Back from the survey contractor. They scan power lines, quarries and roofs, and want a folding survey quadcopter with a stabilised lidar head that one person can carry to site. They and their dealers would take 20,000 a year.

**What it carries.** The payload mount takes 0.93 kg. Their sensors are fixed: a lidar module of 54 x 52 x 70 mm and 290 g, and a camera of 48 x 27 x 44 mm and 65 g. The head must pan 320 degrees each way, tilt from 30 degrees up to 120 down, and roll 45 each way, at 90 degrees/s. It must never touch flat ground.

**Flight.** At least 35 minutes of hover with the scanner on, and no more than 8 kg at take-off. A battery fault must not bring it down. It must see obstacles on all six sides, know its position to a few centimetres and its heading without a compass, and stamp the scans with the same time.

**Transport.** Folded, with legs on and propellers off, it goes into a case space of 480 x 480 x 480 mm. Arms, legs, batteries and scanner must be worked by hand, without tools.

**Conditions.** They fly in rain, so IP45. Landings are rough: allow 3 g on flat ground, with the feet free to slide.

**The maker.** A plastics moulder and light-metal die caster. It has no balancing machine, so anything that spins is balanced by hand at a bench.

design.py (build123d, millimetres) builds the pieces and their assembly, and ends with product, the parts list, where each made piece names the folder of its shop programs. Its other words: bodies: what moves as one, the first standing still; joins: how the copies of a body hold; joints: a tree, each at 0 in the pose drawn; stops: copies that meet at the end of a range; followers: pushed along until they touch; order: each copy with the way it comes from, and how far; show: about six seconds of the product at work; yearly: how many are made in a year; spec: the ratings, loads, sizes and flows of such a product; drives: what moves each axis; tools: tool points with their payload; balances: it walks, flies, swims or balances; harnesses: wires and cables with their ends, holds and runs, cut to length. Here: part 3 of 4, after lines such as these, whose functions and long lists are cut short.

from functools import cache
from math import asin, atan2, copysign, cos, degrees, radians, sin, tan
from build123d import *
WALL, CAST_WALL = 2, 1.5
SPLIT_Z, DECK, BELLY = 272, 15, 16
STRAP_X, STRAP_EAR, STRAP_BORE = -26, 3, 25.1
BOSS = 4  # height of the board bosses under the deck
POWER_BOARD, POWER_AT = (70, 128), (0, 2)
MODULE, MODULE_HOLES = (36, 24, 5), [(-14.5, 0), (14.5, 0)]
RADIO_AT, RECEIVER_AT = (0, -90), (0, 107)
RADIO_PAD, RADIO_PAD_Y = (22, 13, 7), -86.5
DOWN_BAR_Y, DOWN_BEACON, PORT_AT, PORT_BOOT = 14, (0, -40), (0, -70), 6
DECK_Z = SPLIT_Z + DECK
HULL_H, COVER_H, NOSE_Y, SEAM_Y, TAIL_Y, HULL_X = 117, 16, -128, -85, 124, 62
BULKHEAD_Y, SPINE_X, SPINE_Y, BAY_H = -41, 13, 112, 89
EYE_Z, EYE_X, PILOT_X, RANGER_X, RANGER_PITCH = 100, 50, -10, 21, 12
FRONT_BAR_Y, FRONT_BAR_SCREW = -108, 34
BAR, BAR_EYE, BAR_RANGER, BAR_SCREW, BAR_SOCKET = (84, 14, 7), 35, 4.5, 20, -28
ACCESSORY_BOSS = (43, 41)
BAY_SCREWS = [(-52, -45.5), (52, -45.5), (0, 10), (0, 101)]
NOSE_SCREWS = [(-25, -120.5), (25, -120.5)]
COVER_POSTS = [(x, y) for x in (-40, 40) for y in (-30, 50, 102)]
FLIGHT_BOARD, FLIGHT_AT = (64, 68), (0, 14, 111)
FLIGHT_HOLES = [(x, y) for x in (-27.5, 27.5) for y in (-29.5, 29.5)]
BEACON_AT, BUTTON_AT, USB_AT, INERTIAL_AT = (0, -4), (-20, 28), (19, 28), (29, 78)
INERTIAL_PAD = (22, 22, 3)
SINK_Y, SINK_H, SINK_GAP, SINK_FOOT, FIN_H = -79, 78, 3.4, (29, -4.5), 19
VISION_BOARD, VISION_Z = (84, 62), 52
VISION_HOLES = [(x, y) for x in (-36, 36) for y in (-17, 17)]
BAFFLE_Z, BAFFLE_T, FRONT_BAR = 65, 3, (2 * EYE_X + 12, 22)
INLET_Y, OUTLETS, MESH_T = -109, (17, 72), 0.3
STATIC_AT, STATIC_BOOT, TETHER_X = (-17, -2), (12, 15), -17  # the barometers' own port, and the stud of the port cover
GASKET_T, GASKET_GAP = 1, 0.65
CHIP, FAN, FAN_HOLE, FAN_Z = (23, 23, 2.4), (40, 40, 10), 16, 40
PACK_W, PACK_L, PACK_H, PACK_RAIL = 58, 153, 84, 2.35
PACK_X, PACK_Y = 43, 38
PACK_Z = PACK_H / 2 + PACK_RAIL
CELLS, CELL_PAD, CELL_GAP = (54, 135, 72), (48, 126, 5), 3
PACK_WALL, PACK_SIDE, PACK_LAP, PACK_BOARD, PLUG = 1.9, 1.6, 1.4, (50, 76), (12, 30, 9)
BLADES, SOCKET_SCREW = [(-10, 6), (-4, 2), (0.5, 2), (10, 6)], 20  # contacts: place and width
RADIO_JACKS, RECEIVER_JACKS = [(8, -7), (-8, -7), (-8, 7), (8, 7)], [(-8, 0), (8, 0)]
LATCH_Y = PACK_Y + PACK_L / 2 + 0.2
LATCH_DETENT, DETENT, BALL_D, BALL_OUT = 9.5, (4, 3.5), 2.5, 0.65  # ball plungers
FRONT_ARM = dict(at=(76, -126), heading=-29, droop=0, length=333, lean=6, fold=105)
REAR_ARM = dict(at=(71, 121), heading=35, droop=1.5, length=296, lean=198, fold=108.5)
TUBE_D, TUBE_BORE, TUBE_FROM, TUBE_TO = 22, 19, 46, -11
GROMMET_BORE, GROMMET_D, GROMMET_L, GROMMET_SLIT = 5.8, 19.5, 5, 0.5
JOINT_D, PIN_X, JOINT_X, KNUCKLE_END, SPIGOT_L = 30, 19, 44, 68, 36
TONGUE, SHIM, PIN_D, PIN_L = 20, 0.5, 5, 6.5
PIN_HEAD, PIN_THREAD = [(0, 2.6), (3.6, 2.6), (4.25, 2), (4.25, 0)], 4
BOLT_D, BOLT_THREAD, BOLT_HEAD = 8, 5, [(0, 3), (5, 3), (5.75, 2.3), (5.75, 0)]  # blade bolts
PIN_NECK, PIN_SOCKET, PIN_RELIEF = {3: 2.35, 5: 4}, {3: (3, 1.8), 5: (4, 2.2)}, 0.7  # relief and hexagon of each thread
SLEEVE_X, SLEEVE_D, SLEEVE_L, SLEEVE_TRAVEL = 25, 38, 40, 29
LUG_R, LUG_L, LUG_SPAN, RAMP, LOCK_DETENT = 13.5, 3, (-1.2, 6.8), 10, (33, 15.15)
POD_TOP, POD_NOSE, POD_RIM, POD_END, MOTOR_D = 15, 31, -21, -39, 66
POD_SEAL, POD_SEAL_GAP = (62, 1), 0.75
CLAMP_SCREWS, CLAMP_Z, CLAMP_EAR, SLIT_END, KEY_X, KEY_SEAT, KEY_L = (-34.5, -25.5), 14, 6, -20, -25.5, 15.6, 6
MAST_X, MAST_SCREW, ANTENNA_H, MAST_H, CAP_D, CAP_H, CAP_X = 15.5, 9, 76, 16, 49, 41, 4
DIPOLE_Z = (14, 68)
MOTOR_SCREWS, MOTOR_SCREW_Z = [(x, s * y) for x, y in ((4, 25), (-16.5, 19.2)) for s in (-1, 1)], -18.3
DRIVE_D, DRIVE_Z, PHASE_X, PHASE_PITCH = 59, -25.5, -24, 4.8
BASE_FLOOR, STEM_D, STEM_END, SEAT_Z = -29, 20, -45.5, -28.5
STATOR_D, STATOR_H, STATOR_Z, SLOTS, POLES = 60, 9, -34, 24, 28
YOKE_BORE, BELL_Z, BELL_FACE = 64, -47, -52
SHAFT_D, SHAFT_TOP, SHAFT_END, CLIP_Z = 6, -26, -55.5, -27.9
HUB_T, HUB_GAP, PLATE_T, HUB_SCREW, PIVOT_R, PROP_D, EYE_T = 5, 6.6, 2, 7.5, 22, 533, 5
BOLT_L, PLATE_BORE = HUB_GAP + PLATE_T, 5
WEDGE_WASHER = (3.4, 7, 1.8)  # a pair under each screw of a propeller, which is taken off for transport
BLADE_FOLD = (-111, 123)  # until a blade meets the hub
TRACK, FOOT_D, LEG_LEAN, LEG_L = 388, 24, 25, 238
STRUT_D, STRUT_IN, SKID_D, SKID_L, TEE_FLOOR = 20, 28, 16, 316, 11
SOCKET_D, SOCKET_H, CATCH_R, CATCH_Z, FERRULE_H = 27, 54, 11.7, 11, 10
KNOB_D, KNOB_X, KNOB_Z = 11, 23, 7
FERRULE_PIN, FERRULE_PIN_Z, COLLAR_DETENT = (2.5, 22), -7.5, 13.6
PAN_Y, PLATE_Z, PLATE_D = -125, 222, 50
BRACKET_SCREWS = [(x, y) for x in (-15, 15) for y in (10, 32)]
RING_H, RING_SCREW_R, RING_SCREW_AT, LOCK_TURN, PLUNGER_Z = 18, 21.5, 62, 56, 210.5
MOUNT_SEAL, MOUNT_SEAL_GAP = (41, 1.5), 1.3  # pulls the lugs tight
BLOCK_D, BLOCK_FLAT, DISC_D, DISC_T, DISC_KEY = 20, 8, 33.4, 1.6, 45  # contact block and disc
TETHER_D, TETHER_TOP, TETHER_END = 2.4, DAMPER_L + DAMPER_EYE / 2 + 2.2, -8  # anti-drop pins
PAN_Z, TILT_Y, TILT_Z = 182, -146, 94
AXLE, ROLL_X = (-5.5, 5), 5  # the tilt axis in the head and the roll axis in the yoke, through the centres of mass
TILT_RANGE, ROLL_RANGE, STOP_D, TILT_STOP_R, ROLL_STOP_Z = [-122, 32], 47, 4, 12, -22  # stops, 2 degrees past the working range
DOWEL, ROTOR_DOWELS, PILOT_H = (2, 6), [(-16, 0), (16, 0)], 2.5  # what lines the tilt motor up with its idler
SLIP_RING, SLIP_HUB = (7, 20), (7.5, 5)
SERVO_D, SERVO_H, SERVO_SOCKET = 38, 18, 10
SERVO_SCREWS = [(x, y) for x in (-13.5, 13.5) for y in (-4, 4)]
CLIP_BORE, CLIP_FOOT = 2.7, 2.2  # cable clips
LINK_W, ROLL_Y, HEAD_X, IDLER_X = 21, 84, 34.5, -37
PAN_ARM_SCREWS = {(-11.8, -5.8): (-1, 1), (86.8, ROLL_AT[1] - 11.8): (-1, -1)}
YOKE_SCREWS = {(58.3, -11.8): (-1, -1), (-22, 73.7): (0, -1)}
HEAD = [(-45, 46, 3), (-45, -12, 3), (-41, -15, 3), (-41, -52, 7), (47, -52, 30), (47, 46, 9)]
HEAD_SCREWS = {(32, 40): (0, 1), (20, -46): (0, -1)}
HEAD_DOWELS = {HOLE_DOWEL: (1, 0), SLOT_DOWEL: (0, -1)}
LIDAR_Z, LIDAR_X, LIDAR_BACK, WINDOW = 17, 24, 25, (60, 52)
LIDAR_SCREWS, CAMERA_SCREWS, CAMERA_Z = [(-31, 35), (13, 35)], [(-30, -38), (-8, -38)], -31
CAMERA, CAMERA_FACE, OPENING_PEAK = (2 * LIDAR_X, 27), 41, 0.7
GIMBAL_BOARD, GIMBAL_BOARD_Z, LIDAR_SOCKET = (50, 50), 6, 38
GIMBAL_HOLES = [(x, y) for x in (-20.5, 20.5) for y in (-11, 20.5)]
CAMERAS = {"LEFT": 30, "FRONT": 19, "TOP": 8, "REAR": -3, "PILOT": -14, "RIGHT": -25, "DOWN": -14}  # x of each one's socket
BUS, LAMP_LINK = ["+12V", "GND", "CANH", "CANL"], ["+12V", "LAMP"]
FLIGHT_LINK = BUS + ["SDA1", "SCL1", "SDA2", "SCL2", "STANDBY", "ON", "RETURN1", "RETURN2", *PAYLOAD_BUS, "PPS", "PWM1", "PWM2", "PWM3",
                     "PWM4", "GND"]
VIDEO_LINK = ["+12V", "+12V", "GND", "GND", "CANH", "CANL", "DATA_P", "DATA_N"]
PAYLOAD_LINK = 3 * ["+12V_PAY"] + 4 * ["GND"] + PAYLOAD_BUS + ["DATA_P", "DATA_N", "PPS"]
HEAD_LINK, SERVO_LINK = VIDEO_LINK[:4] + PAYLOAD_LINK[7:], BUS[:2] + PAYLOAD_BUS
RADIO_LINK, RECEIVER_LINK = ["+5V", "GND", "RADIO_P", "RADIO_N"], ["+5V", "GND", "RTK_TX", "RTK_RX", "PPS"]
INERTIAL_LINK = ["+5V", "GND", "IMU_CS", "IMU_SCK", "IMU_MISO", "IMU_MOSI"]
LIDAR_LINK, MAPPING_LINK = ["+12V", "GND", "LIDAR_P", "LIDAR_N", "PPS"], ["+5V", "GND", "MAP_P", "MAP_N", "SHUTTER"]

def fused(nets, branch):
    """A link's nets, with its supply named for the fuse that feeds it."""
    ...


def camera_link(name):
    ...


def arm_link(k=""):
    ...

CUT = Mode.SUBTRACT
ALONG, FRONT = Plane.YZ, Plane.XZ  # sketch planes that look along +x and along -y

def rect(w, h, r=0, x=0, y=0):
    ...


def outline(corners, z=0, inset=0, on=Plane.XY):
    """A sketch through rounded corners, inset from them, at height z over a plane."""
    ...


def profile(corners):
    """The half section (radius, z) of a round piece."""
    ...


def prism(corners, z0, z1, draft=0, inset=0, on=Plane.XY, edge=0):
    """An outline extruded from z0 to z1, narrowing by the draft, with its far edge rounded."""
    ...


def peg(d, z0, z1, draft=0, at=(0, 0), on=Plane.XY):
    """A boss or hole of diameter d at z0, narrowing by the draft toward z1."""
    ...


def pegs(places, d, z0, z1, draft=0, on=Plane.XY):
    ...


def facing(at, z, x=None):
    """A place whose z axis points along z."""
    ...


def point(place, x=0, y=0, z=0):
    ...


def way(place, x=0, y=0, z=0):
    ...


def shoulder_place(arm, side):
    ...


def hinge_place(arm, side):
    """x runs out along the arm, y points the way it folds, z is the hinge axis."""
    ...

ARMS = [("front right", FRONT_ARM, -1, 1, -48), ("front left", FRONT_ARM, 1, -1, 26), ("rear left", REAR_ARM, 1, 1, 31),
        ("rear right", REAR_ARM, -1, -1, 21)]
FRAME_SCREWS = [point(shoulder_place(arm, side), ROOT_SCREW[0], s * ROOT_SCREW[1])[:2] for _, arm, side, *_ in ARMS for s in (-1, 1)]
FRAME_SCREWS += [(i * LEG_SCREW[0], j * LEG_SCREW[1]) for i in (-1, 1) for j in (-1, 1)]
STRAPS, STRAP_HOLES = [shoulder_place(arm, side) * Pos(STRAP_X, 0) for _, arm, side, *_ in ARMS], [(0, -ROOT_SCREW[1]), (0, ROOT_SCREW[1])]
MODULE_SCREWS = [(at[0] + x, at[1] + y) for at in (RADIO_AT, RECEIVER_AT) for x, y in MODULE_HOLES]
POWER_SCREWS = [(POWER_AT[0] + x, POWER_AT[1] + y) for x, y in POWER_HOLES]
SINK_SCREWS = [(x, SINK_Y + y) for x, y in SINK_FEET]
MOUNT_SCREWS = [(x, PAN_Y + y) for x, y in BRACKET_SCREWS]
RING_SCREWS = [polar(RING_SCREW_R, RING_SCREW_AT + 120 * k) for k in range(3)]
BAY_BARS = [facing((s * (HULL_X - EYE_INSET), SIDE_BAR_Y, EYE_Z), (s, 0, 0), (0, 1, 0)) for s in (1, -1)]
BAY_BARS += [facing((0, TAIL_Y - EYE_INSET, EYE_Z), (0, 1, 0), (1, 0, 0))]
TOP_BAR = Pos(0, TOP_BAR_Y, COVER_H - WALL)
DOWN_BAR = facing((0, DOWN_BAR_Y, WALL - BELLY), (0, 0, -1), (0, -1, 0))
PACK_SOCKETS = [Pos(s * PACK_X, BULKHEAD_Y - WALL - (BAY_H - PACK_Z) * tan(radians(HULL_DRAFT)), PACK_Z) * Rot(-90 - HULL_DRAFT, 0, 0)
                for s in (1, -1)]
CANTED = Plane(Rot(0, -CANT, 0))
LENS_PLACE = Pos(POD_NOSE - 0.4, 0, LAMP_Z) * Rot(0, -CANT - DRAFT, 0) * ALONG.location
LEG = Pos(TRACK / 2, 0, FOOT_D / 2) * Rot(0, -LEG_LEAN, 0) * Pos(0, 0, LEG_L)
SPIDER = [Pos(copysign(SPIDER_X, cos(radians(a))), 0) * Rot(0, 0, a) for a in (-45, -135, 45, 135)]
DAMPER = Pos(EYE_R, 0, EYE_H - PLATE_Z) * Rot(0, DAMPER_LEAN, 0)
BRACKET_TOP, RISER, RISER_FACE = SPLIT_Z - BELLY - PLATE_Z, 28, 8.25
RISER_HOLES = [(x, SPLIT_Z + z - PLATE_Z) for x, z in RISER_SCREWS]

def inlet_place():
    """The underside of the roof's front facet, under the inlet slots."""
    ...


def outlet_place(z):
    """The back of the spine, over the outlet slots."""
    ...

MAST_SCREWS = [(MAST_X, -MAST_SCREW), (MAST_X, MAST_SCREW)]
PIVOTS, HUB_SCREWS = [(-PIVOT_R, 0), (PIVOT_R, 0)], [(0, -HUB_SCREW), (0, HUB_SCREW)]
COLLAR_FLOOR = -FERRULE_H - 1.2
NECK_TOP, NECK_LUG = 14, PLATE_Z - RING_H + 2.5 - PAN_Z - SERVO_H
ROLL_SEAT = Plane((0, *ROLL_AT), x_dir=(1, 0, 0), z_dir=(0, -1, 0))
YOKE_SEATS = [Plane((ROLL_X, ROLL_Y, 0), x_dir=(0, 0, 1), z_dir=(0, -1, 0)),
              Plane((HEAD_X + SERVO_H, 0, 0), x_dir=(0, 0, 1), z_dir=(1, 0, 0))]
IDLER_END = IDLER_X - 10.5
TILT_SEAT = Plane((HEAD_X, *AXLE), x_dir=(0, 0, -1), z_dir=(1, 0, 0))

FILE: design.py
def make_slip_ring():
    with BuildPart() as capsule:
        add(peg(SLIP_RING[0], 0, -SLIP_RING[1]))
        add(peg(4.05, -SLIP_RING[1], -2), mode=CUT)
    return capsule.part


def make_slip_ring_rotor():
    with BuildPart() as rotor:
        add([peg(4, -2.05, -SLIP_RING[1] - 1), peg(SLIP_HUB[0], -SLIP_RING[1] - 0.05, -SLIP_RING[1] - SLIP_HUB[1])])
    return rotor.part


def make_release_plunger():
    with BuildPart() as plunger:
        revolve(profile([(0, -8.8), (0.5, -8.8), (1, -8.35), (1, -4.6), (2, -4.6), (2, 0), (3.5, 0), (3.5, 3.5, 1), (0, 3.5)]), Axis.Z)
    return plunger.part


def make_gimbal_stator():
    with BuildPart() as stator:
        revolve(profile([(5.05, 0), (SERVO_D / 2, 0), (SERVO_D / 2, 6), (8, 6), (8, 13), (5.05, 13)]), Axis.Z)
        with PolarLocations(0, 12):
            add(prism(rect(3.6, 6, 1.2, 0, 9.8), 7.5, 15.5, on=ALONG))
        add(pegs(SERVO_SCREWS, 2.5, 0, 5.2), mode=CUT)
        extrude(outline(rect(5.2, 3, 0, 0, SERVO_SOCKET)), 2.6, mode=CUT)
    return stator.part


def make_gimbal_rotor():
    with BuildPart() as rotor:
        revolve(profile([(3.8, 0.5), (5, 0.5), (5, 13.05), (16, 13.05), (16, 6.4), (SERVO_D / 2, 6.4), (SERVO_D / 2, SERVO_H),
                         (3.8, SERVO_H, 1)]), Axis.Z)
        add(pegs(SERVO_SCREWS, 2.5, SERVO_H, SERVO_H - 4.6), mode=CUT)
        add(pegs(ROTOR_DOWELS, DOWEL[0] + 0.02, SERVO_H, SERVO_H - 4.2), mode=CUT)
    return rotor.part


def make_lidar():
    with BuildPart() as lidar:
        add(prism(rect(2 * LIDAR_X, 52, 3, 0, LIDAR_Z), 3 - LIDAR_BACK, 37, on=FRONT))
        add(prism(rect(WINDOW[0] - 6, WINDOW[1] - 6, 3, 0, LIDAR_Z), 37, 45, on=FRONT))
        add(prism(rect(7.8, 4.4, 0, 0, LIDAR_SOCKET), 3 - LIDAR_BACK, 6.2 - LIDAR_BACK, on=FRONT), mode=CUT)
        posts = [(x, GIMBAL_BOARD_Z + z) for x, z in GIMBAL_HOLES]
        add(pegs(posts, 4.5, 3 - LIDAR_BACK, -LIDAR_BACK, on=FRONT))
        add(pegs(posts, 2, -LIDAR_BACK, 6 - LIDAR_BACK, on=FRONT), mode=CUT)
        for s in (-1, 1):
            add(pegs(LIDAR_SCREWS, 2.5, s * LIDAR_X, s * (LIDAR_X - 7), on=ALONG), mode=CUT)
    return lidar.part


def make_mapping_camera():
    with BuildPart() as camera:
        add(prism(rect(*CAMERA, 3, 0, CAMERA_Z), 0, CAMERA_FACE, on=FRONT))
        add(prism(rect(6.2, 3, 0, 0, CAMERA_Z), 0, 2.6, on=FRONT), mode=CUT)
        for x, d in ((-9, 25), (15, 10)):
            add(peg(d, CAMERA_FACE, 44, 8, (x, CAMERA_Z), FRONT))
            add(peg(d - 4, 44, 42, 45, (x, CAMERA_Z), FRONT), mode=CUT)
        for s in (-1, 1):
            add(pegs(CAMERA_SCREWS, 2.5, s * LIDAR_X, s * (LIDAR_X - 7), on=ALONG), mode=CUT)
    return camera.part


# ---------------------------------------------------------------- assembly
PLACES, BODIES, JOINS, JOINTS, STOPS, FOLLOWERS, DRIVES, ORDER = {}, {"body": []}, [], [], [], [], [], []
UP, DOWN, AHEAD, BEHIND, OUT, IN = (0, 0, 1), (0, 0, -1), (0, -1, 0), (0, 1, 0), (1, 0, 0), (-1, 0, 0)
FLIP = Rot(180, 0, 0)
FRAME, UPPER, ROOF = Pos(0, 0, SPLIT_Z), Pos(0, 0, DECK_Z), Pos(0, 0, DECK_Z + HULL_H)
MOUNT, TILT = Pos(0, PAN_Y, PLATE_Z), Pos(-ROLL_X, TILT_Y, TILT_Z)
HEAD_AT = TILT * Pos(0, *AXLE).inverse()


def copy(piece, place, body):
    PLACES.setdefault(piece, []).append(place)
    name = f"{piece}-{len(PLACES[piece])}"
    BODIES.setdefault(body, []).append(name)
    return name


def place_of(name):
    piece, number = name.rsplit("-", 1)
    return PLACES[piece][int(number) - 1]


def fit(steps, piece, place, body="body", come=UP, travel=25, **joins):
    """One copy and its step. come is in the piece's own axes; joins are written glue=other."""
    name = copy(piece, place, body)
    steps.append({"put": [name], "from": way(place, *come), "travel": travel} if steps else {"put": [name]})
    JOINS.extend([name, other, how] for how, other in joins.items())
    return name


# Every screw in metal gets medium thread lock, except those that hold the propellers: they have wedge-locking washers.
def fasten(steps, piece, place, holes, z, body="body", under=False, **joins):
    """A pattern of screws or inserts, driven in one step from above the place, or from under it."""
    names = [copy(piece, place * Pos(x, y, z) * (FLIP if under else Location()), body) for x, y in holes]
    steps.append({"put": names, "from": way(place, *(DOWN if under else UP)), "travel": 25})
    JOINS.extend([name, other, how] for name in names for how, other in joins.items())
    return names


def bearing(steps, piece, place, outer_body, inner_body, come=UP):
    rings = [copy(f"{piece} outer ring", place, outer_body), copy(f"{piece} inner ring", place, inner_body)]
    steps.append({"put": rings, "from": way(place, *come), "travel": 30})
    return rings


def bring(steps, name, group, come, travel=60, **more):
    steps += [{"group": name, "steps": group}, {"put": [f"@{name}"], "from": list(come), "travel": travel, **more}]


def joint(name, kind, on, moves, place, axis=UP, **more):
    JOINTS.append({"name": name, "type": kind, "on": on, "moves": moves, "at": point(place), "axis": way(place, *axis), **more})


def sealed(piece, *others):
    """A seam that is bedded in a bead of silicone sealant."""
    JOINS.extend([piece, other, "glue"] for other in others)


def detent(steps, name, place, body, seat, come=UP):
    """A ball plunger, pressed into its seat; its spring pushes the ball along z."""
    parts = [copy("Detent body", place, body), copy("Detent ball", place, name)]
    steps.append({"put": parts, "from": way(place, *come), "travel": 25})
    JOINS.append([parts[0], seat, "press"])
    joint(name, "slide", body, name, place, range=[-BALL_OUT, 0])
    return parts[1]


def clicks(name, ball, track):
    FOLLOWERS.append({"joint": name, "between": [ball, track], "toward": 1})


def build_upper_body():
    steps = []
    bay = fit(steps, "Battery bay", UPPER)
    sealed(bay, "Centre frame-1")
    for place in PACK_SOCKETS:
        fit(steps, "Battery socket", UPPER * place, come=DOWN, travel=60)
        fasten(steps, "Screw M2.5x6", UPPER * place, [(0, -SOCKET_SCREW), (0, SOCKET_SCREW)], WALL)
    for place in BAY_BARS:
        bar = copy("Sensor bar", UPPER * place, "body")
        sealed(bar, bay)
        steps.append({"put": [bar], "path": [way(place, 0, 0, -6.2), [0, 0, 40]]})
        fasten(steps, "Screw M2x6", UPPER * place, [(-BAR_SCREW, 0), (BAR_SCREW, 0)], WALL + 0.05)
    pad = fit(steps, "Inertial pad", UPPER * Pos(*INERTIAL_AT, BAY_H + WALL), travel=40, glue=bay)
    fit(steps, "Inertial module", place_of(pad) * Pos(0, 0, INERTIAL_PAD[2]), travel=40, glue=pad)
    for z in OUTLETS:
        fit(steps, "Outlet mesh", UPPER * outlet_place(z), glue=bay)
    bring(ORDER, "bay", steps, UP)
    fasten(ORDER, "Tapping screw 2.9", FRAME, BAY_SCREWS, DECK - WALL, under=True)

    steps, card = [], []
    sink = fit(steps, "Heat sink", UPPER * Pos(0, SINK_Y))
    back = UPPER * facing((0, SINK_Y + SINK_GAP, VISION_Z), BEHIND, IN)
    fit(steps, "Chip pad", back * Pos(0, 0, -SINK_GAP), glue=sink)
    vision = fit(card, "Vision board", back)
    fit(card, "Vision processor", back * Pos(0, 0, -CHIP[2]), come=DOWN, solder=vision)
    bring(steps, "vision card", card, BEHIND, 20)
    fasten(steps, "Screw M2.5x6", back, VISION_HOLES, 1.6)
    front = UPPER * Pos(0, SINK_Y - FIN_H, FAN_Z) * FRONT.location
    fit(steps, "Fan", front)
    fasten(steps, "Screw M2.5x16", front, [(-FAN_HOLE, -FAN_HOLE), (FAN_HOLE, FAN_HOLE)], FAN[2])
    bring(ORDER, "core", steps, UP, 130)
    fasten(ORDER, "Screw M3x8", FRAME, SINK_SCREWS, DECK - WALL, under=True)

    fit(ORDER, "Radio pad", FRAME * Pos(0, RADIO_PAD_Y, DECK - RADIO_PAD[2]), come=DOWN, glue=sink)
    for piece, at in (("Radio module", RADIO_AT), ("Positioning receiver", RECEIVER_AT), ("Power board", POWER_AT)):
        fit(ORDER, piece, FRAME * Pos(*at, DECK - WALL - BOSS) * Rot(0, 180, 0))
    fasten(ORDER, "Tapping screw 2.2", FRAME, MODULE_SCREWS + POWER_SCREWS, DECK - WALL - BOSS - 1.6, under=True)
    fit(ORDER, "Flight board", UPPER * Pos(*FLIGHT_AT))
    fasten(ORDER, "Tapping screw 2.2", UPPER * Pos(*FLIGHT_AT), FLIGHT_HOLES, 1.6)

    steps, bar_place = [], UPPER * Pos(0, FRONT_BAR_Y, EYE_Z) * FRONT.location
    nose = fit(steps, "Nose shell", UPPER)
    sealed(nose, bay, "Centre frame-1")
    fasten(steps, "Insert M3", UPPER * FRONT.location, [(s * ACCESSORY_BOSS[0], ACCESSORY_BOSS[1]) for s in (-1, 1)], -NOSE_Y, press=nose)
    fit(steps, "Pilot camera", bar_place * Pos(PILOT_X, 0), come=DOWN, travel=50, glue=nose)
    sealed(fit(steps, "Front sensor bar", bar_place, come=DOWN, travel=50), nose)
    fasten(steps, "Tapping screw 2.2 long", bar_place, [(-FRONT_BAR_SCREW, 0), (FRONT_BAR_SCREW, 0)], -BAR[2], under=True)
    fit(steps, "Air baffle", UPPER * Pos(0, FRONT_BAR_Y + BAR[2], BAFFLE_Z) * FRONT.location, come=DOWN, glue=nose)
    bring(ORDER, "nose", steps, AHEAD)
    fasten(ORDER, "Tapping screw 2.9", FRAME, NOSE_SCREWS, DECK - WALL, under=True)
    fasten(ORDER, "Insert M2.5", ROOF, COVER_POSTS, 0, press=bay)
    fasten(ORDER, "Insert M2.5", ROOF, NOSE_SCREWS, 0, press=nose)


def tip_place(arm, side):
    return FRAME * shoulder_place(arm, side) * Rot(0, arm["droop"], 0) * Pos(arm["length"], 0)


def ready_to_fold(name):
    """The sleeve is drawn back, and the blades lie together and point away from the body."""
    angle = next(row[-1] for row in ARMS if row[0] == name)
    return {f"{name} lock.turn": -90, f"{name} lock.slide": SLEEVE_TRAVEL, f"{name} rotor": 90 - angle, f"{name} blade 1": -88,
            f"{name} blade 2": 88}


def build_arm(name, arm, side):
    hinge, tip, body, front = FRAME * hinge_place(arm, side), tip_place(arm, side), f"{name} arm", arm is FRONT_ARM
    along, steps = hinge * ALONG.location, []
    knuckle = fit(steps, "Knuckle", hinge, body)
    pivots = [hinge * Pos(PIN_X, 0) * turn * Pos(0, 0, TONGUE / 2) for turn in (Location(), FLIP)]
    for pivot in pivots:
        fit(steps, "Insert M3", pivot, body, press=knuckle)
    sleeve = fit(steps, "Lock sleeve", along * Pos(0, 0, SLEEVE_X), f"{name} sleeve", travel=60)
    boom, mouth = [], tip * Pos(TUBE_FROM - arm["length"], 0) * ALONG.location
    tube = fit(boom, "Front arm tube" if front else "Rear arm tube", mouth, body, glue=knuckle)
    fit(boom, "Cable grommet", mouth, body, DOWN, press=tube)
    bring(steps, f"{name} tube", boom, way(mouth, *UP), 25)
    for pivot in pivots:
        fit(steps, "Friction washer", pivot, body)  # chosen from 0.4 to 0.6 to suit the fork
    fork = []
    root = fit(fork, "Hinge root", hinge)
    ball = detent(fork, f"{name} detent", hinge * Pos(LOCK_DETENT[0], 0, LOCK_DETENT[1]), "body", root)
    bring(steps, f"{name} root", fork, way(hinge, *AHEAD), 40, aside={sleeve: way(hinge, SLEEVE_TRAVEL)})
    fit(steps, "Cable grommet", along * Pos(0, 0, -SPIGOT_L), come=DOWN, press=root)
    for pivot in pivots:
        fit(steps, "Disc spring", pivot * Pos(0, 0, PIN_L - 0.55), body)  # the pair gives 1.1 N m of friction, which keeps the arm folded
        fit(steps, "Hinge pin", pivot * Pos(0, 0, PIN_L), body)

    pod_steps, lamp, aerial = [], [], []
    pod = fit(pod_steps, "Motor pod", tip, body, clamp=tube)
    lens = fit(lamp, "Front lamp lens" if front else "Rear lamp lens", tip * LENS_PLACE, body, glue=pod)
    fit(lamp, "Lamp board", tip * LENS_PLACE * Pos(0, 0, -4), body, DOWN, glue=lens)
    bring(pod_steps, f"{name} lamp", lamp, way(tip, *OUT), 20)
    top = tip * CANTED.location * Pos(MAST_X, 0, POD_TOP)
    if front:
        housing = fit(aerial, "Antenna housing", top, body)
        sealed(housing, pod)
        fit(aerial, "Link antenna", top, body, DOWN, 75, glue=housing)
    else:
        mast = fit(aerial, "Antenna mast", top, body)
        sealed(mast, pod)
        fit(aerial, "Positioning antenna", top * Pos(CAP_X, 0, MAST_H - 0.5), body, glue=mast)
        fit(aerial, "Antenna cap", top * Pos(CAP_X, 0, MAST_H), body, travel=45, weld=mast)
    bring(pod_steps, f"{name} aerial", aerial, way(top, *UP), 20)
    fasten(pod_steps, "Tapping screw 2.2", tip * CANTED.location, MAST_SCREWS, POD_TOP - WALL, body, under=True)
    bring(steps, f"{name} pod", pod_steps, way(tip, *OUT), 35)
    fasten(steps, "Key screw", tip * FRONT.location, [(KEY_X, 0)], KEY_SEAT, body)  # ends in the tube's wall, clear of the harness
    fasten(steps, "Tapping screw 2.2 long", tip * FRONT.location, [(x, CLAMP_Z) for x in CLAMP_SCREWS], CLAMP_EAR, body)
    bring(ORDER, body, steps, DOWN, 40)
    strap = fit(ORDER, "Root strap", FRAME * shoulder_place(arm, side) * Pos(STRAP_X, 0), come=DOWN)
    fasten(ORDER, "Tapping screw 2.2 medium", place_of(strap), STRAP_HOLES, -STRAP_EAR, under=True)
    # A quarter turn runs two lugs up their ramps and wedges the sleeve on the cones of root and knuckle; a ball clicks in behind it.
    joint(f"{name} lock", "turn-slide", body, f"{name} sleeve", along, range={"turn": [-90, 0], "slide": [0, SLEEVE_TRAVEL]},
          after={f"{name} lock.turn": -90}, holds_by=[ball, sleeve])
    clicks(f"{name} detent", ball, sleeve)
    behind = name.replace("front", "rear")  # the rear arm folds first, forward and down, and the front arm passes over it
    first = ready_to_fold(name) | (ready_to_fold(behind) | {f"{behind} fold": REAR_ARM["fold"]} if front else {})
    joint(f"{name} fold", "hinge", "body", body, hinge * Pos(PIN_X, 0), range=[0, arm["fold"]], after=first, holds_by=[sleeve, root])
    STOPS.append({"joint": f"{name} fold", "at": 0, "between": [knuckle, root]})


def build_motor(name, arm, side, angle):
    """The bell is balanced with its magnets and shaft, to grade G 6.3, by epoxy putty inside its rim."""
    fixed, body, rotor = tip_place(arm, side) * CANTED.location, f"{name} arm", f"{name} rotor"
    turning, steps, bell_steps = fixed * Rot(0, 0, angle), [], []
    base = fit(steps, "Motor base", fixed, body)
    upper = bearing(steps, "Motor bearing", fixed * Pos(0, 0, SEAT_Z - 5), body, rotor, DOWN)
    fit(steps, "Bearing spacer", fixed * Pos(0, 0, STEM_END + 5), body, DOWN)
    lower = bearing(steps, "Motor bearing", fixed * Pos(0, 0, STEM_END), body, rotor, DOWN)
    stator, winding = (copy(piece, fixed * Pos(0, 0, STATOR_Z), body) for piece in ("Stator", "Winding"))
    steps.append({"put": [stator, winding], "from": way(fixed, *DOWN), "travel": 25})
    bell = fit(bell_steps, "Motor bell", turning, rotor)
    magnets = fit(bell_steps, "Magnet ring", turning * Pos(0, 0, BELL_Z), rotor, glue=bell)
    shaft = fit(bell_steps, "Motor shaft", turning, rotor, press=bell)
    bring(steps, f"{name} bell", bell_steps, way(fixed, *DOWN), 30)
    fit(steps, "Preload washer", turning * Pos(0, 0, SEAT_Z + 0.05), rotor)
    clip = copy("Shaft clip", fixed * Pos(0, 0, CLIP_Z) * Rot(0, 0, 180), rotor)
    steps.append({"put": [clip], "path": [way(fixed, 7), way(fixed, 0, 0, 15)]})
    fit(steps, "Phase grommet", fixed * Pos(0, 0, BASE_FLOOR + WALL), body, press=base)
    fit(steps, "Drive pad", fixed * Pos(-14, 0, BASE_FLOOR + WALL), body, glue=base)
    fit(steps, "Drive board", fixed * Pos(0, 0, DRIVE_Z), body)
    fit(ORDER, "Pod O-ring", fixed * Pos(0, 0, POD_RIM + POD_SEAL_GAP / 2), body, DOWN)
    bring(ORDER, f"{name} motor", steps, way(fixed, *DOWN), 30)
    fasten(ORDER, "Screw M3x12", fixed, MOTOR_SCREWS, MOTOR_SCREW_Z, body)
    JOINS.extend([[upper[0], base, "press"], [lower[0], base, "press"], [stator, base, "glue"], [clip, shaft, "snap"]])
    JOINS.append([upper[1], shaft, "glue"])  # bonded under the washer's preload; a worn motor is changed whole
    joint(rotor, "hinge", body, rotor, fixed * Pos(0, 0, STATOR_Z))
    DRIVES.append({"joint": rotor, "by": [stator, magnets], "rated": 0.65, "peak": 1.25, "speed": 27000,
                   "brake": False})  # 130 rpm/V: 9 A and 17 A


def build_propeller(name, arm, side, hand, angle):
    """The blades are paired by their moments, and the propeller is balanced on its hub to grade G 6.3."""
    rotor, steps = f"{name} rotor", []
    seat = tip_place(arm, side) * CANTED.location * Rot(0, 0, angle) * Pos(0, 0, BELL_FACE) * FLIP
    fit(steps, "Propeller hub", seat, rotor)
    for k in (1, 2):
        pivot, body = seat * Rot(0, 0, 180 * (k - 1)) * Pos(PIVOT_R, 0, HUB_T), f"{name} blade {k}"
        fit(steps, "Blade washer", pivot, rotor)
        vane = fit(steps, "Blade CCW" if hand > 0 else "Blade CW", pivot * Pos(0, 0, 1 + EYE_T / 2) * FLIP, body, DOWN)
        spring = fit(steps, "Blade spring", pivot * Pos(0, 0, HUB_GAP - 0.55), rotor)
        joint(body, "hinge", rotor, body, pivot, DOWN, range=sorted(hand * end for end in BLADE_FOLD), holds_by=[spring, vane])
    fit(steps, "Hub plate", seat * Pos(0, 0, HUB_T + HUB_GAP), rotor)
    fasten(steps, "Blade bolt", seat, PIVOTS, HUB_T + BOLT_L, rotor)
    bring(ORDER, f"{name} propeller", steps, way(seat, *UP), 20)
    for x, y in HUB_SCREWS:
        fit(ORDER, "Wedge washer", seat * Pos(x, y, HUB_T + BOLT_L), rotor)
    fasten(ORDER, "Screw M3x20", seat, HUB_SCREWS, HUB_T + BOLT_L + WEDGE_WASHER[2], rotor)


LEGS = [("left", LEG), ("right", Rot(0, 0, 180) * LEG)]


def close_body():
    for _, mouth in LEGS:
        socket = copy("Leg socket", mouth, "body")
        ORDER.append({"put": [socket], "from": DOWN, "travel": 30})
    steps, screws = [], [(-BAR_SCREW, 0), (BAR_SCREW, 0)]
    belly = fit(steps, "Belly", FRAME)
    sealed(belly, "Centre frame-1")
    fasten(steps, "Insert M3", FRAME, MOUNT_SCREWS, -BELLY, under=True, press=belly)
    sealed(fit(steps, "Sensor bar", FRAME * DOWN_BAR, come=DOWN), belly)
    fasten(steps, "Screw M2x6", FRAME * DOWN_BAR, screws, WALL)
    fit(steps, "Beacon lens", FRAME * Pos(*DOWN_BEACON, -BELLY) * FLIP, glue=belly)
    fit(steps, "Gimbal port", FRAME * Pos(*PORT_AT, -BELLY) * FLIP, glue=belly)
    bring(ORDER, "belly", steps, DOWN, 40)
    fasten(ORDER, "Screw M3x20", FRAME, FRAME_SCREWS, -BELLY, under=True)
    steps = []
    cover = fit(steps, "Top cover", ROOF)
    sealed(fit(steps, "Sensor bar", ROOF * TOP_BAR, come=DOWN), cover)
    fasten(steps, "Screw M2x6", ROOF * TOP_BAR, screws, WALL)
    fit(steps, "Beacon lens", ROOF * Pos(*BEACON_AT, COVER_H), glue=cover)
    fit(steps, "Power button", ROOF * Pos(*BUTTON_AT, COVER_H), press=cover)
    fit(steps, "Port cover", ROOF * Pos(*USB_AT, COVER_H), press=cover)
    fit(steps, "Inlet mesh", ROOF * inlet_place(), glue=cover)
    fit(steps, "Static membrane", ROOF * Pos(*STATIC_AT, COVER_H - WALL) * FLIP, glue=cover)
    fit(steps, "Static boot", ROOF * Pos(*STATIC_AT, COVER_H - WALL) * FLIP, glue=cover)
    fit(steps, "Cover gasket", ROOF * Pos(0, 0, GASKET_GAP - GASKET_T), come=DOWN, glue=cover)
    bring(ORDER, "roof", steps, UP)
    fasten(ORDER, "Screw M2.5x6", ROOF, COVER_POSTS + NOSE_SCREWS, WALL)


def build_leg(number, name, mouth):
    body, steps = f"{name} leg", []
    strut = fit(steps, "Strut", mouth * Pos(0, 0, TEE_FLOOR - LEG_L), body)
    fit(steps, "Ferrule pin", mouth * Pos(0, FERRULE_PIN[1] / 2, FERRULE_PIN_Z) * FRONT.location, body, press=strut)
    ferrule = fit(steps, "Leg ferrule", mouth, body, travel=45, glue=strut)
    fit(steps, "Leg O-ring", mouth * Pos(0, 0, (COLLAR_FLOOR - FERRULE_H) / 2), body, DOWN, LEG_L)
    bring(ORDER, f"{name} strut", steps, way(mouth, *DOWN), 35)
    collar = fit(ORDER, "Leg collar", mouth, f"{name} collar", DOWN, LEG_L + 10)
    ORDER[-1]["turn"] = {"at": point(mouth), "axis": way(mouth, *UP), "angle": 90}
    ball = detent(ORDER, f"{name} collar detent", mouth * facing((COLLAR_DETENT, 0, KNOB_Z), IN, UP), f"{name} collar", collar, DOWN)
    clicks(f"{name} collar detent", ball, f"Leg socket-{number}")
    steps, foot = [], mouth * Pos(0, 0, -LEG_L)
    tee = fit(steps, "Skid tee", foot, body, glue=strut)
    skid = fit(steps, "Skid", foot * FRONT.location * Pos(0, 0, -SKID_L / 2), body, travel=190, glue=tee)
    for turn in (Location(), FLIP):
        fit(steps, "Skid cap", foot * FRONT.location * turn * Pos(0, 0, SKID_L / 2), body, press=skid)
    bring(ORDER, f"{name} skid", steps, way(mouth, *DOWN), 35)
    joint(f"{name} collar", "hinge", body, f"{name} collar", mouth, range=[0, 90], holds_by=[ball, f"Leg socket-{number}"])
    joint(body, "slide", "body", body, mouth, DOWN, range=[0, 35], after={f"{name} collar": 90}, comes_out=True, lifted=True,
          holds_by=[collar, f"Leg socket-{number}"])
    STOPS.append({"joint": body, "at": 0, "between": [ferrule, f"Leg socket-{number}"]})


def build_mount():
    fit(ORDER, "Damper bracket", MOUNT, come=DOWN, travel=40)
    fasten(ORDER, "Screw M3x8", MOUNT, BRACKET_SCREWS, BRACKET_TOP - 3, under=True)
    fasten(ORDER, "Tapping screw 2.9", MOUNT * FRONT.location, RISER_HOLES, RISER_FACE)
    steps = []
    plate = fit(steps, "Damper plate", MOUNT)
    fit(steps, "Contact block", MOUNT, come=DOWN, glue=plate)
    fit(steps, "Lock ring", MOUNT * Pos(0, 0, -RING_H), come=DOWN)
    fasten(steps, "Screw M2.5x8", MOUNT, RING_SCREWS, 3)
    for place in SPIDER:
        damper = fit(steps, "Damper", MOUNT * place * DAMPER, snap=plate)
        JOINS.append([damper, "Damper bracket-1", "snap"])
    bring(ORDER, "damped plate", steps, DOWN, 30)
    for k, place in enumerate(SPIDER, 1):
        pin = fit(ORDER, "Anti-drop pin", MOUNT * place * DAMPER, travel=34, press=f"Damper-{k}")
        fit(ORDER, "Pin retainer", MOUNT * place * DAMPER * Pos(0, 0, TETHER_END + 1), come=DOWN, press=pin)
    fit(ORDER, "Payload plug", place_of("Gimbal port-1"), travel=12)


def gimbal_motor(steps, name, place, on, moves, span, clocked=0):
    parts = [copy("Gimbal stator", place, on), copy("Gimbal rotor", place * Rot(0, 0, clocked), moves)]
    bring(steps, f"{name} motor", [{"put": parts}], way(place, *UP), 20)  # it is plugged on the bench, before it goes into its seat
    fasten(steps, "Screw M2.5x6", place, SERVO_SCREWS, -CAST_WALL if name == "tilt" else -WALL, on, under=True)
    if name == "tilt":  # its stator rides on the head
        joint(name, "hinge", moves, on, TILT, IN, range=span)
    else:
        joint(name, "hinge", on, moves, place, DOWN, range=span)
    DRIVES.append({"joint": name, "by": parts, "rated": 0.15, "peak": 0.3, "speed": 90, "brake": False})


def cable_clip(steps, on, body, foot, along, up):
    """foot, along and up are in the axes of the piece that carries the clip."""
    fit(steps, "Cable clip", place_of(on) * facing(foot, along, up) * Pos(CLIP_FOOT, 0, -GROMMET_L / 2), body, OUT, 35, glue=on)


def build_gimbal():
    head, floor = [], CAST_WALL - LINK_W / 2
    shell = fit(head, "Head shell left", HEAD_AT, "head")
    cable_clip(head, shell, "head", (HEAD_X - CAST_WALL, 27, 14), BEHIND, IN)
    gimbal_motor(head, "tilt", HEAD_AT * TILT_SEAT.location, "head", "roll link", TILT_RANGE)
    scanner = []
    lidar = fit(scanner, "Lidar", HEAD_AT, "head")
    back = HEAD_AT * facing((0, LIDAR_BACK, GIMBAL_BOARD_Z), BEHIND, IN)
    fit(scanner, "Gimbal board", back, "head")
    fasten(scanner, "Screw M2x6", back, GIMBAL_HOLES, 1.6, "head")
    bring(head, "scanner", scanner, IN)
    sealed_camera = []
    camera = fit(sealed_camera, "Mapping camera", HEAD_AT, "head")
    fit(sealed_camera, "Camera seal", HEAD_AT * Pos(0, -CAMERA_FACE, 0) * FRONT.location, "head", press=camera)
    bring(head, "camera", sealed_camera, IN)
    sides = HEAD_AT * ALONG.location
    fasten(head, "Screw M2.5x16", sides, LIDAR_SCREWS + CAMERA_SCREWS, HEAD_X, "head")
    for y, z in HEAD_DOWELS:
        fit(head, "Dowel", sides * Pos(y, z, -DOWEL[1] / 2), "head", DOWN, press=shell)
    lid = fit(head, "Head shell right", HEAD_AT, "head", IN, 40)
    sealed(lid, shell)
    fasten(head, "Screw M2.5x16", sides, LIDAR_SCREWS + CAMERA_SCREWS, -HEAD_X, "head", under=True)
    fasten(head, "Screw M2.5x8", sides, HEAD_SCREWS, -WALL, "head", under=True)
    window = fit(head, "Lidar window", HEAD_AT * Pos(0, HEAD[0][0], LIDAR_Z) * FRONT.location, "head", glue=lidar)
    sealed(window, shell, lid)

    roll = []
    yoke = fit(roll, "Roll yoke", TILT, "roll link")
    cable_clip(roll, yoke, "roll link", (60.5, 40, floor), AHEAD, UP)
    cable_clip(roll, yoke, "roll link", (36, 76, floor), OUT, UP)
    idler = TILT * facing((IDLER_X, 0, 0), IN, UP)
    outer, _ = bearing(roll, "Idler bearing", idler * Pos(0, 0, PIN_L - 5), "roll link", "head")
    JOINS.append([outer, yoke, "press"])

    steps, top, link = [], [], Pos(0, PAN_Y, PAN_Z)
    arm = fit(steps, "Pan arm", link, "pan link")
    cable_clip(steps, arm, "pan link", (floor, 76, -43.6), (0, 0.78, -0.62), OUT)
    gimbal_motor(steps, "roll", link * ROLL_SEAT.location, "pan link", "roll link", [-ROLL_RANGE, ROLL_RANGE], 90)
    housing = fit(top, "Pan housing", link * Pos(0, 0, SERVO_H))
    gimbal_motor(top, "pan", link * facing((0, 0, SERVO_H), DOWN, IN), "body", "pan link", [-320, 320])
    bring(steps, "pan drive", top, UP, 20)
    fasten(steps, "Screw M2.5x6", link, SERVO_SCREWS, -WALL, "pan link", under=True)
    bring(steps, "yoke", roll, AHEAD)
    fasten(steps, "Screw M2.5x6", TILT * YOKE_SEATS[0].location, SERVO_SCREWS, WALL, "roll link")
    bring(steps, "head", head, AHEAD, 100)
    for x, y in ROTOR_DOWELS:
        fit(steps, "Dowel", TILT * YOKE_SEATS[1].location * Pos(x, y, WALL - DOWEL[1]), "roll link", press=yoke)
    fasten(steps, "Screw M2.5x6", TILT * YOKE_SEATS[1].location, SERVO_SCREWS, WALL, "roll link")
    fit(steps, "Hinge pin", idler * Pos(0, 0, PIN_L), "head")
    fit(steps, "Idler cap", idler * Pos(0, 0, IDLER_X - IDLER_END), "roll link", glue=yoke)
    contacts, neck = [], link * Pos(0, 0, SERVO_H + NECK_TOP)
    disc = fit(contacts, "Contact disc", neck, glue=housing)
    under = neck * Pos(0, 0, -DISC_T)
    rings = [copy("Slip ring", under, "body"), copy("Slip ring rotor", under, "pan link")]  # so the pan axis twists no wire
    contacts.append({"put": rings, "from": DOWN, "travel": 25})
    JOINS.extend([[rings[0], disc, "solder"], [rings[1], "Gimbal rotor-3", "glue"]])
    bring(steps, "contacts", contacts, UP, 40)
    fit(steps, "Mount O-ring", MOUNT * Pos(0, 0, -RING_H - MOUNT_SEAL_GAP / 2))
    covers = [("Pan arm cover", arm, link * ALONG.location, PAN_ARM_SCREWS, "pan link", [[25, 0, 0]]),
              ("Yoke cover", yoke, TILT, YOKE_SCREWS, "roll link", [[0, 0, 28], [0, -13, 0], [0, 0, 12], [0, -130, 0]])]
    for piece, casting, place, screws, body, path in covers:
        cover = copy(piece, place * Pos(0, 0, LINK_W / 2), body)
        steps.append({"put": [cover], "path": path})
        sealed(cover, casting)
        fasten(steps, "Screw M2x6", place, screws, LINK_W / 2, body)
    bring(ORDER, "gimbal", steps, DOWN, 20, turn={"at": point(link), "axis": UP, "angle": -LOCK_TURN})
    fit(ORDER, "Release plunger", Pos(0, PAN_Y - 26, PLUNGER_Z) * FRONT.location)

def build_battery(number, name, side):
    middle, body, steps, inside = UPPER * Pos(side * PACK_X, PACK_Y, PACK_Z), f"{name} battery", [], []
    shell = fit(steps, "Battery shell", middle * facing((0, 0, 0), IN, BEHIND), body)
    face = middle * Pos(0, PLUG[2] + 1.6 - PACK_L / 2) * FRONT.location
    card = fit(inside, "Battery board", face, body)
    plug = fit(inside, "Battery plug", face * Pos(0, 0, 1.6), body, solder=card, glue=shell)
    cells = fit(inside, "Cell stack", face, body, DOWN, solder=card)
    for s in (-1, 1):
        fit(inside, "Cell pad", face * facing((0, s * CELLS[2] / 2, -CELL_GAP - CELLS[1] / 2), (0, s, 0), OUT), body, glue=cells)
    bring(steps, f"{name} cells", inside, OUT)
    fit(steps, "Battery lid", middle * facing((0, 0, 0), OUT, BEHIND), body, travel=40, weld=shell)
    bring(ORDER, body, steps, BEHIND, 170)
    joint(body, "slide", "body", body, middle, BEHIND, range=[0, 165], after={"battery latch": 90}, comes_out=True)
    STOPS.append({"joint": body, "at": 0, "between": [plug, f"Battery socket-{number}"]})


def build_latch():
    pivot = UPPER * facing((0, LATCH_Y, PACK_Z), BEHIND, OUT)
    fit(ORDER, "Insert M3", pivot, press="Battery bay-1")
    ball = detent(ORDER, "latch detent", pivot * Pos(0, LATCH_DETENT), "body", "Battery bay-1")
    latch = fit(ORDER, "Battery latch", pivot, "latch")
    fit(ORDER, "Wave washer", pivot * Pos(0, 0, PIN_L - 0.55))
    fit(ORDER, "Hinge pin", pivot * Pos(0, 0, PIN_L))
    joint("battery latch", "hinge", "body", "latch", pivot, DOWN, range=[0, 90], holds_by=[ball, latch])
    clicks("latch detent", ball, latch)


def build_aircraft():
    frame = fit(ORDER, "Centre frame", FRAME)
    fasten(ORDER, "Insert M3 long", FRAME, FRAME_SCREWS, 0, under=True, press=frame)
    build_upper_body()
    for name, arm, side, _, angle in ARMS:
        build_arm(name, arm, side)
        build_motor(name, arm, side, angle)
    close_body()
    for number, leg in enumerate(LEGS, 1):
        build_leg(number, *leg)
    build_mount()
    build_gimbal()
    for arm in ARMS:
        build_propeller(*arm)
    build_battery(1, "left", 1)
    build_battery(2, "right", -1)
    build_latch()


build_aircraft()


# ---------------------------------------------------------------- wiring
# VBAT, 46.2 V, 16 A in hover, held to 60 A: each pack's 30 A fuse and switch > battery leads > ideal diodes on the power board
#     > a 15 A fuse for each arm > arm harness > drive board > phase leads > motor. Each drive board makes its own 12 V and 3.3 V.
# Braking: the flight controller closes the return switch across the diode of each pack that stands at the bus voltage, so the rotors'
#     energy goes back into the cells. A drive stops braking at 56 V, and a suppressor takes what is left.
# +12V, from the power board: 0.75 A fuse > flight link > flight board (5 V for receiver and inertial module);
#     3 A fuse > video link > vision board (fan; 5 V for cameras and radio).
# +12V_PAY, from the power board: 4 A fuse > payload link > port > payload cable > contacts > pan motor, and slip ring > gimbal harness
# > roll motor and gimbal board (tilt motor, lidar; 5 V for the camera)
# The power button starts both 12 V converters, and the flight controller holds them on; WAKE, from that rail, starts the four drives.
# The rotors have their own CAN bus and a spare PWM line each; the payload has a second bus.
# Lidar and camera are two USB 2.0 devices on the gimbal board's hub; the vision board records them, and the receiver's PPS times them.
HARNESSES = []
POWER, FLIGHT, VISION, GIMBAL = (f"{name} board-1" for name in ("Power", "Flight", "Vision", "Gimbal"))
COLOURS = ["red", "black", "yellow", "green", "blue", "white", "orange", "brown", "violet", "grey", "pink", "tan"]


def on_board(name, ref, under=False, **more):
    return {"board": name, "ref": ref, **({"out": way(place_of(name), *DOWN)} if under else {}), **more}


def on_unit(name, by, at, out, row=OUT, **more):
    """The socket or the leads of a bought unit, in the unit's own axes."""
    place = place_of(name)
    return {"on": name, "by": by, "at": point(place, *at), "out": way(place, *out), "row": way(place, *row), **more}


def taped(name, at, along):
    return {"by": "tape", "on": name, "at": point(place_of(name), *at), "along": way(place_of(name), *along)}


def gripped(name):
    return {"by": name, "at": point(place_of(name), 0, 0, GROMMET_L / 2), "along": way(place_of(name), *UP)}


def twisted(*via):
    return {"via": list(via), "cover": "twisted"}


def through(place, *points):
    return [point(place, *p) for p in points]


def fine_wires(nets, a, b, amps, size="AWG30 PTFE"):
    """One wire a net, pin to pin; amps is what each supply wire carries."""
    colours = ["red" if net[0] == "+" else "black" if net == "GND" else COLOURS[2 + (k - 2) % 8] for k, net in enumerate(nets)]
    return [[net, f"{a}.{k}", f"{b}.{k}", f"{size} {colour}", amps if colour in COLOURS[:2] else 0.02]
            for k, (net, colour) in enumerate(zip(nets, colours), 1)]


def link(name, after, a, b, nets, amps, via, size="AWG30 PTFE", **holds):
    """A harness of one run, from end a to end b."""
    HARNESSES.append({"name": name, "after": after, "ends": {"a": a, "b": b}, "holds": holds, "runs": [twisted("a", *via, "b")],
                      "wires": fine_wires(nets, "a", "b", amps, size)})


def wire_arm(k, name, arm, side):
    """The harness is plugged at both ends; slack in the tube lets a motor come down far enough to be unplugged."""
    drive, front = f"Drive board-{k}", arm is FRONT_ARM
    antenna, foot, feed = ((f"Link antenna-{k}", f"Antenna housing-{k}", (0, 0, DIPOLE_Z[0])) if front else
                           (f"Positioning antenna-{k - 2}", f"Antenna mast-{k - 2}", (-CAP_X, 0, 0)))
    ends = {"power": on_board(POWER, f"J{k + 2}"), "bus": on_board(POWER, f"J{k + 6}"), "drive": on_board(drive, "J1"),
            "command": on_board(drive, "J3"), "aerial": on_unit(antenna, "solder", feed, DOWN, after=foot),
            "radio": on_unit("Radio module-1", "U.FL", (*RADIO_JACKS[k - 1], MODULE[2] + 1), UP, BEHIND if front else OUT,
                             exit=(side, 0, 0) if front else BEHIND)}
    holds = {hold: gripped(f"Cable grommet-{2 * k - j}") for j, hold in enumerate(("root", "knuckle"))}
    holds["mouth"] = {"at": point(tip_place(arm, side), POD_END - 20), "along": way(tip_place(arm, side), *OUT)}
    runs = [twisted("power", 85 if front else 75, "root"), twisted("bus", 108 if front else 80, "root"),
            {"via": ["root", 83 if front else 84, "knuckle"], "cover": "braid"}, twisted("knuckle", 245 if front else 205, "mouth"),
            ["mouth", 100, "drive"], ["mouth", 115, "command"], ["mouth", 95, "aerial"]]
    if front:
        runs.append(["radio", 40, "root"])
    else:
        ends["receiver"] = on_unit("Positioning receiver-1", "U.FL", (*RECEIVER_JACKS[k - 3], MODULE[2] + 1), UP, exit=AHEAD)
        holds |= {hold: taped("Centre frame-1", (side * 36.5, y, DECK - WALL - 0.7), BEHIND) for hold, y in (("fore", -60), ("aft", 30))}
        runs += [["receiver", 44, "root"], ["radio", 55, "fore", 91, "aft", 85, "root"]]
    wires = [[f"ARM{k}>VBAT", "power.2", "drive.2", "AWG16 silicone red", 9], ["GND", "power.1", "drive.1", "AWG16 silicone black", 9],
             *fine_wires(arm_link(f"{k}>PWM"), "bus", "command", 0.02)]
    cables = [{"kind": "coax", "d": 1.13, "from": end, "to": "aerial", "amps": 0.05} for end in ("radio", "receiver") if end in ends]
    HARNESSES.append({"name": f"{name} arm", "after": f"Pod O-ring-{k}", "ends": ends, "holds": holds, "runs": runs, "wires": wires,
                      "cables": cables})

    phases = {"a": on_board(drive, "J2", under=True),
              "b": on_unit(f"Winding-{k}", "lead", (PHASE_X, 0, 2.5), UP, BEHIND, pitch=PHASE_PITCH)}
    HARNESSES.append({"name": f"{name} phases", "after": drive, "ends": phases, "runs": [["a", 6.6, "b"]],
                      "wires": [[net, f"a.{pin}", f"b.{pin}", "AWG18 PTFE black", 9] for pin, net in enumerate("UVW", 1)]})
    link(f"{name} lamp", f"Lamp board-{k}", on_board(drive, "J4"), on_board(f"Lamp board-{k}", "J1", under=True), LAMP_LINK, 0.03,
         [70, *through(tip_place(arm, side), (18, 2, -5), (6, -6, 4), (19, -10, 6))])


def wire_body():
    for k in (1, 2):
        leads = on_unit(f"Battery socket-{k}", "lead", (0, 2, -11.5), BEHIND, pitch=4)
        HARNESSES.append({"name": f"battery {k}", "after": POWER, "ends": {"a": on_board(POWER, f"J{k}", under=True), "b": leads},
                          "runs": [["a", 55, "b"]],
                          "wires": [[f"PACK{k}", "a.1", "b.1", "AWG12 silicone red", 18], ["GND", "a.2", "b.4", "AWG12 silicone black", 18],
                                    [f"SDA{k}", "a.3", "b.2", "AWG28 silicone blue", 0.02],
                                    [f"SCL{k}", "a.4", "b.3", "AWG28 silicone white", 0.02]]})
    bay = "Battery bay-1"
    link("flight link", FLIGHT, on_board(POWER, "J11"), on_board(FLIGHT, "J1"), fused(FLIGHT_LINK, "FLIGHT>+12V"), 0.3,
         [105, *through(UPPER, (0, 80, 0)), "spine", 50], spine=taped(bay, (9.4, 76, 82), UP))
    link("receiver link", FLIGHT, on_unit("Positioning receiver-1", "JST SH 5", (0, 0, MODULE[2]), UP), on_board(FLIGHT, "J2"),
         RECEIVER_LINK, 0.12,
         [130, *through(UPPER, (0, 98, -23), (-3, 86, 0)), "spine", 50], spine=taped(bay, (-9.9, 76, 82), UP))
    link("inertial link", FLIGHT, on_board(FLIGHT, "J3"), on_unit("Inertial module-1", "lead", (0, 4, 11), UP, pitch=1),
         INERTIAL_LINK, 0.1, [48])
    link("video link", POWER, on_board(POWER, "J12"), on_board(VISION, "J1"), fused(VIDEO_LINK, "VIDEO>+12V"), 0.85, [34], "AWG26 PTFE")
    link("radio link", POWER, on_board(VISION, "J2"), on_unit("Radio module-1", "JST SH 4", (0, 0, MODULE[2]), UP), RADIO_LINK, 0.8,
         [75, *through(UPPER, (13, -73, 0), (5, -92, -23))])
    link("fan lead", "@core", on_board(VISION, "J3"), on_unit("Fan-1", "lead", (-12, FAN[1] / 2, 1.2), BEHIND, pitch=1), BUS[:2], 0.1,
         [75, *through(UPPER, (-22, -97, 83), (-31, -85, 94))])
    link("payload link", "Leg socket-2", on_board(POWER, "J13"), on_unit("Gimbal port-1", "lead", (0, 0, -4), DOWN, pitch=1),
         PAYLOAD_LINK, 1, [95, *through(FRAME, (0, -61, -1), (9, -41, -9))], "AWG26 PTFE")

    bars = {name: on_unit(f"Sensor bar-{k}", "JST SH 6", (BAR_SOCKET, 0, -BAR[2]), DOWN)
            for k, name in enumerate(("LEFT", "RIGHT", "REAR", "DOWN", "TOP"), 1)}
    bars |= {"FRONT": on_unit("Front sensor bar-1", "JST SH 6", (11, 0, -BAR[2]), DOWN),
             "PILOT": on_unit("Pilot camera-1", "JST SH 6", (0, 0, 0), DOWN)}
    ways = {"LEFT": [38], "RIGHT": [42], "REAR": [60, "fore", 85, "aft", 60],
            "TOP": [62, "fore", 85, "aft", 95, *through(UPPER, (-18, 84, 96), (-33, 92, 102))],
            "FRONT": [85, *through(UPPER, (24, -64, 104), (14, -76, 118))],
            "PILOT": [90, *through(UPPER, (-18, -64, 104), (-12, -76, 118))],
            "DOWN": [185, *through(UPPER, (-14, -72, -8), (-14, -55, -26), (-20, -10, -26), (-16, 30, -26), (-7, 41, -14))]}
    for k, name in enumerate(CAMERAS, 4):
        lane = {"REAR": -21, "TOP": -16}.get(name)
        holds = {hold: taped(bay, (lane, y, BAY_H + WALL + 1.2), BEHIND) for hold, y in (("fore", -28), ("aft", 56))} if lane else {}
        label = {"keyed": f"label {name}"}
        link(f"{name.lower()} camera", "@core", on_board(VISION, f"J{k}", **label), bars[name] | label, camera_link(name), 0.2,
             ways[name], **holds)


def wire_gimbal():
    ends = {"a": on_unit("Gimbal port-1", "push-pull 12", (0, 0, PORT_BOOT), UP, drawn="Payload plug-1"),
            "b": on_unit("Contact block-1", "mould", (0, 0, 3), UP)}
    cores = [[net, str(k), str(k), colour, 1 if k < 8 else 0.02] for k, (net, colour) in enumerate(zip(PAYLOAD_LINK, COLOURS), 1)]
    HARNESSES.append({"name": "payload cable", "after": "Payload plug-1", "ends": ends, "runs": [["a", 75, "b"]],
                      "cables": [{"kind": "12x0.08 cable", "d": 4, "from": "a", "to": "b", "cores": cores}]})

    arm = place_of("Pan arm-1")
    tilt, roll, pan = (on_unit(f"Gimbal stator-{k}", "JST SH 4", (0, SERVO_SOCKET, 0), DOWN, after=step)
                       for k, step in enumerate(("Gimbal stator-1", "Gimbal stator-2", "Idler cap-1"), 1))
    ends = {"ring": on_unit("Slip ring rotor-1", "lead", (0, 0, -SLIP_RING[1] - SLIP_HUB[1]), DOWN, pitch=0.6),
            "roll": roll | {"fitted_in_place": True},
            "head": on_board(GIMBAL, "J1", after=GIMBAL, fitted_in_place=True)}
    holds = {hold: gripped(f"Cable clip-{k}") for k, hold in enumerate(("shell", "side", "beam", "arm"), 1)}
    holds["shell"]["after"] = "@tilt motor"
    runs = [["ring", 100, *through(arm, (0, 0, 0), (-3, 14, -8), (-6, 31, -10)), "arm"],
            ["arm", 44, *through(arm, (-1, 90, -67)), "roll"],
            ["arm", 114, *through(arm, (-7, 90, -72)), *through(TILT, (ROLL_X, ROLL_Y + SERVO_H, 0), (ROLL_X, ROLL_Y, 0)), "beam", 55,
             *through(TILT, (54, 67, -7.6)), "side"],
            ["side", 108, *through(TILT, (HEAD_X + SERVO_H, 0, 0), (HEAD_X, 0, 0), (27, 7, 7)), "shell", 42,
             *through(HEAD_AT, (20, 42, 11)), "head"]]
    wires = fine_wires(HEAD_LINK, "ring", "head", 0.9)
    wires += [[net, f"ring.{k}", *rest] for k, (net, _, *rest) in zip((10, 11, 5, 6), fine_wires(SERVO_LINK, "ring", "roll", 0.6))]
    HARNESSES.append({"name": "gimbal", "after": "@contacts", "ends": ends, "holds": holds, "runs": runs, "wires": wires})
    link("pan motor", "@contacts", on_unit("Contact disc-1", "lead", (0, -SERVO_SOCKET, -DISC_T), DOWN, IN, pitch=1), pan, SERVO_LINK, 0.6,
         [50, *through(place_of("Contact disc-1"), (11, 0, -7))])
    link("tilt motor", "@scanner", on_board(GIMBAL, "J2"), tilt, SERVO_LINK, 0.6, [60, *through(HEAD_AT, (28.5, 28, -6))])
    link("lidar", GIMBAL, on_board(GIMBAL, "J3"), on_unit("Lidar-1", "JST GH 5", (0, LIDAR_BACK - 3, LIDAR_SOCKET), BEHIND),
         LIDAR_LINK, 0.85, [32])
    link("mapping camera", "@camera", on_board(GIMBAL, "J4"), on_unit("Mapping camera-1", "JST SH 5", (0, 0, CAMERA_Z), BEHIND),
         MAPPING_LINK, 0.6, [52])


for number, (arm_name, arm_sizes, arm_side, *_) in enumerate(ARMS, 1):
    wire_arm(number, arm_name, arm_sizes, arm_side)
wire_body()
wire_gimbal()


# ---------------------------------------------------------------- list of pieces
def made(folder, material, finish=None, *threads, **more):
    return {"folder": folder, "material": material, **({"finish": finish} if finish else {}),
            **({"threads": sum(threads, [])} if threads else {}), **more}


def bought(name, material, finish, grams, *threads, **more):
    return {"bought": name, "material": material, "finish": finish, "grams": grams,
            **({"threads": sum(threads, [])} if threads else {}), **more}


def threads(d, places, z0, z1, on=Plane.XY, male=False):
    pitch = {2: 0.4, 2.5: 0.45, 3: 0.5, 4: 0.7, 5: 0.8}[d]
    return [{"male": male, "d": d, "pitch": pitch, "from": point(on.location, x, y, z0), "to": point(on.location, x, y, z1)}
            for x, y in places]


GREY, BLACK, PAINT = "#2f3332 plastic", "#191b1b plastic", "#242726 paint"
RUBBER, CARBON, DARK = "black rubber", "#1c1d1e plastic", "blackened steel"
NYLON = "PA6-GF30"
CASTING, SHELL, AXIS = "aluminium A380", "PC-ABS", [(0, 0)]
WOUND_STATOR = "wound stator for 6009 brushless outrunner motor, 24 slots, 130 rpm/V, 52.8 V 17 A"
PAYLOAD_CONNECTOR = "sealed 12-way push-pull connector 30 V 2 A, panel socket with leads and cable plug"
GIMBAL_MOTOR = "hollow-shaft brushless gimbal servo motor 38 x 18, two preloaded bearings, magnetic encoder, CAN driver, 12 V 0.6 A"
BALL_PLUNGER = "knurled press-fit spring ball plunger 4 x 3.5, 2.5 mm ball, 0.7 travel, 9 to 14 N"
CAPSULE = "12-way capsule slip ring 7 x 25, 30 V 1.5 A a ring, one pair for USB 2.0, solder pins and leads"
PIECES = {
    "Centre frame": made("centre_frame", NYLON, GREY),
    "Belly": made("belly", NYLON, GREY),
    "Battery bay": made("battery_bay", NYLON, GREY),
    "Nose shell": made("nose_shell", SHELL, GREY),
    "Top cover": made("top_cover", SHELL, GREY),
    "Beacon lens": made("beacon_lens", "PC", "clear"),
    "Power button": made("power_button", "silicone", RUBBER),
    "Port cover": made("port_cover", "silicone", RUBBER),
    "Heat sink": made("heat_sink", "aluminium 6063-T6", "aluminium"),
    "Inertial pad": made("inertial_pad", "foam", "#d8d8d0 rubber"),
    "Air baffle": made("air_baffle", "foam", RUBBER),
    "Cover gasket": made("cover_gasket", "foam", RUBBER),
    "Root strap": made("root_strap", NYLON, GREY),
    "Phase grommet": made("phase_grommet", "silicone", RUBBER),
    "Power board": made("power_board", "FR4"),
    "Flight board": made("flight_board", "FR4"),
    "Vision board": made("vision_board", "FR4"),
    "Battery shell": made("battery_shell", "PC-ABS V0", "#353938 plastic"),
    "Battery lid": made("battery_lid", "PC-ABS V0", "#353938 plastic"),
    "Cell pad": made("cell_pad", "foam", RUBBER),
    "Battery board": made("battery_board", "FR4"),
    "Battery latch": made("battery_latch", NYLON, BLACK),
    "Hinge root": made("hinge_root", NYLON, GREY),
    "Knuckle": made("knuckle", NYLON, GREY),
    "Lock sleeve": made("lock_sleeve", NYLON, BLACK),
    "Cable grommet": made("cable_grommet", "rubber EPDM", RUBBER),
    "Hinge pin": made("hinge_pin", "stainless steel 304", "stainless steel",
                      threads(3, AXIS, -PIN_L - PIN_RELIEF, -PIN_L - PIN_THREAD, male=True)),
    "Motor pod": made("motor_pod", NYLON, GREY),
    "Front lamp lens": made("lamp_lens", "PC", "#e8321e plastic"),
    "Rear lamp lens": made("lamp_lens", "PC", "clear"),
    "Lamp board": made("lamp_board", "FR4"),
    "Antenna housing": made("antenna_housing", SHELL, GREY),
    "Antenna mast": made("antenna_mast", SHELL, GREY),
    "Antenna cap": made("antenna_cap", SHELL, GREY),
    "Motor base": made("motor_base", CASTING, PAINT),
    "Motor bell": made("motor_bell", CASTING, PAINT),
    "Motor shaft": made("motor_shaft", "stainless steel 420", "stainless steel"),
    "Bearing spacer": made("bearing_spacer", "aluminium 6061-T6", "aluminium"),
    "Drive board": made("drive_board", "FR4"),
    "Propeller hub": made("propeller_hub", CASTING, PAINT, threads(BOLT_THREAD, PIVOTS, HUB_T, 0)),
    "Hub plate": made("hub_plate", "aluminium 5052-H32", PAINT),
    "Blade bolt": made("blade_bolt", "stainless steel 304", "stainless steel",
                       threads(BOLT_THREAD, AXIS, -BOLT_L - PIN_RELIEF, -BOLT_L - HUB_T, male=True)),
    "Blade CCW": made("blade_ccw", NYLON, BLACK),
    "Blade CW": made("blade_cw", NYLON, BLACK),
    "Leg socket": made("leg_socket", NYLON, GREY),
    "Leg ferrule": made("leg_ferrule", NYLON, BLACK),
    "Leg collar": made("leg_collar", NYLON, BLACK),
    "Skid tee": made("skid_tee", NYLON, BLACK),
    "Skid cap": made("skid_cap", "rubber EPDM", RUBBER),
    "Damper bracket": made("damper_bracket", CASTING, PAINT),
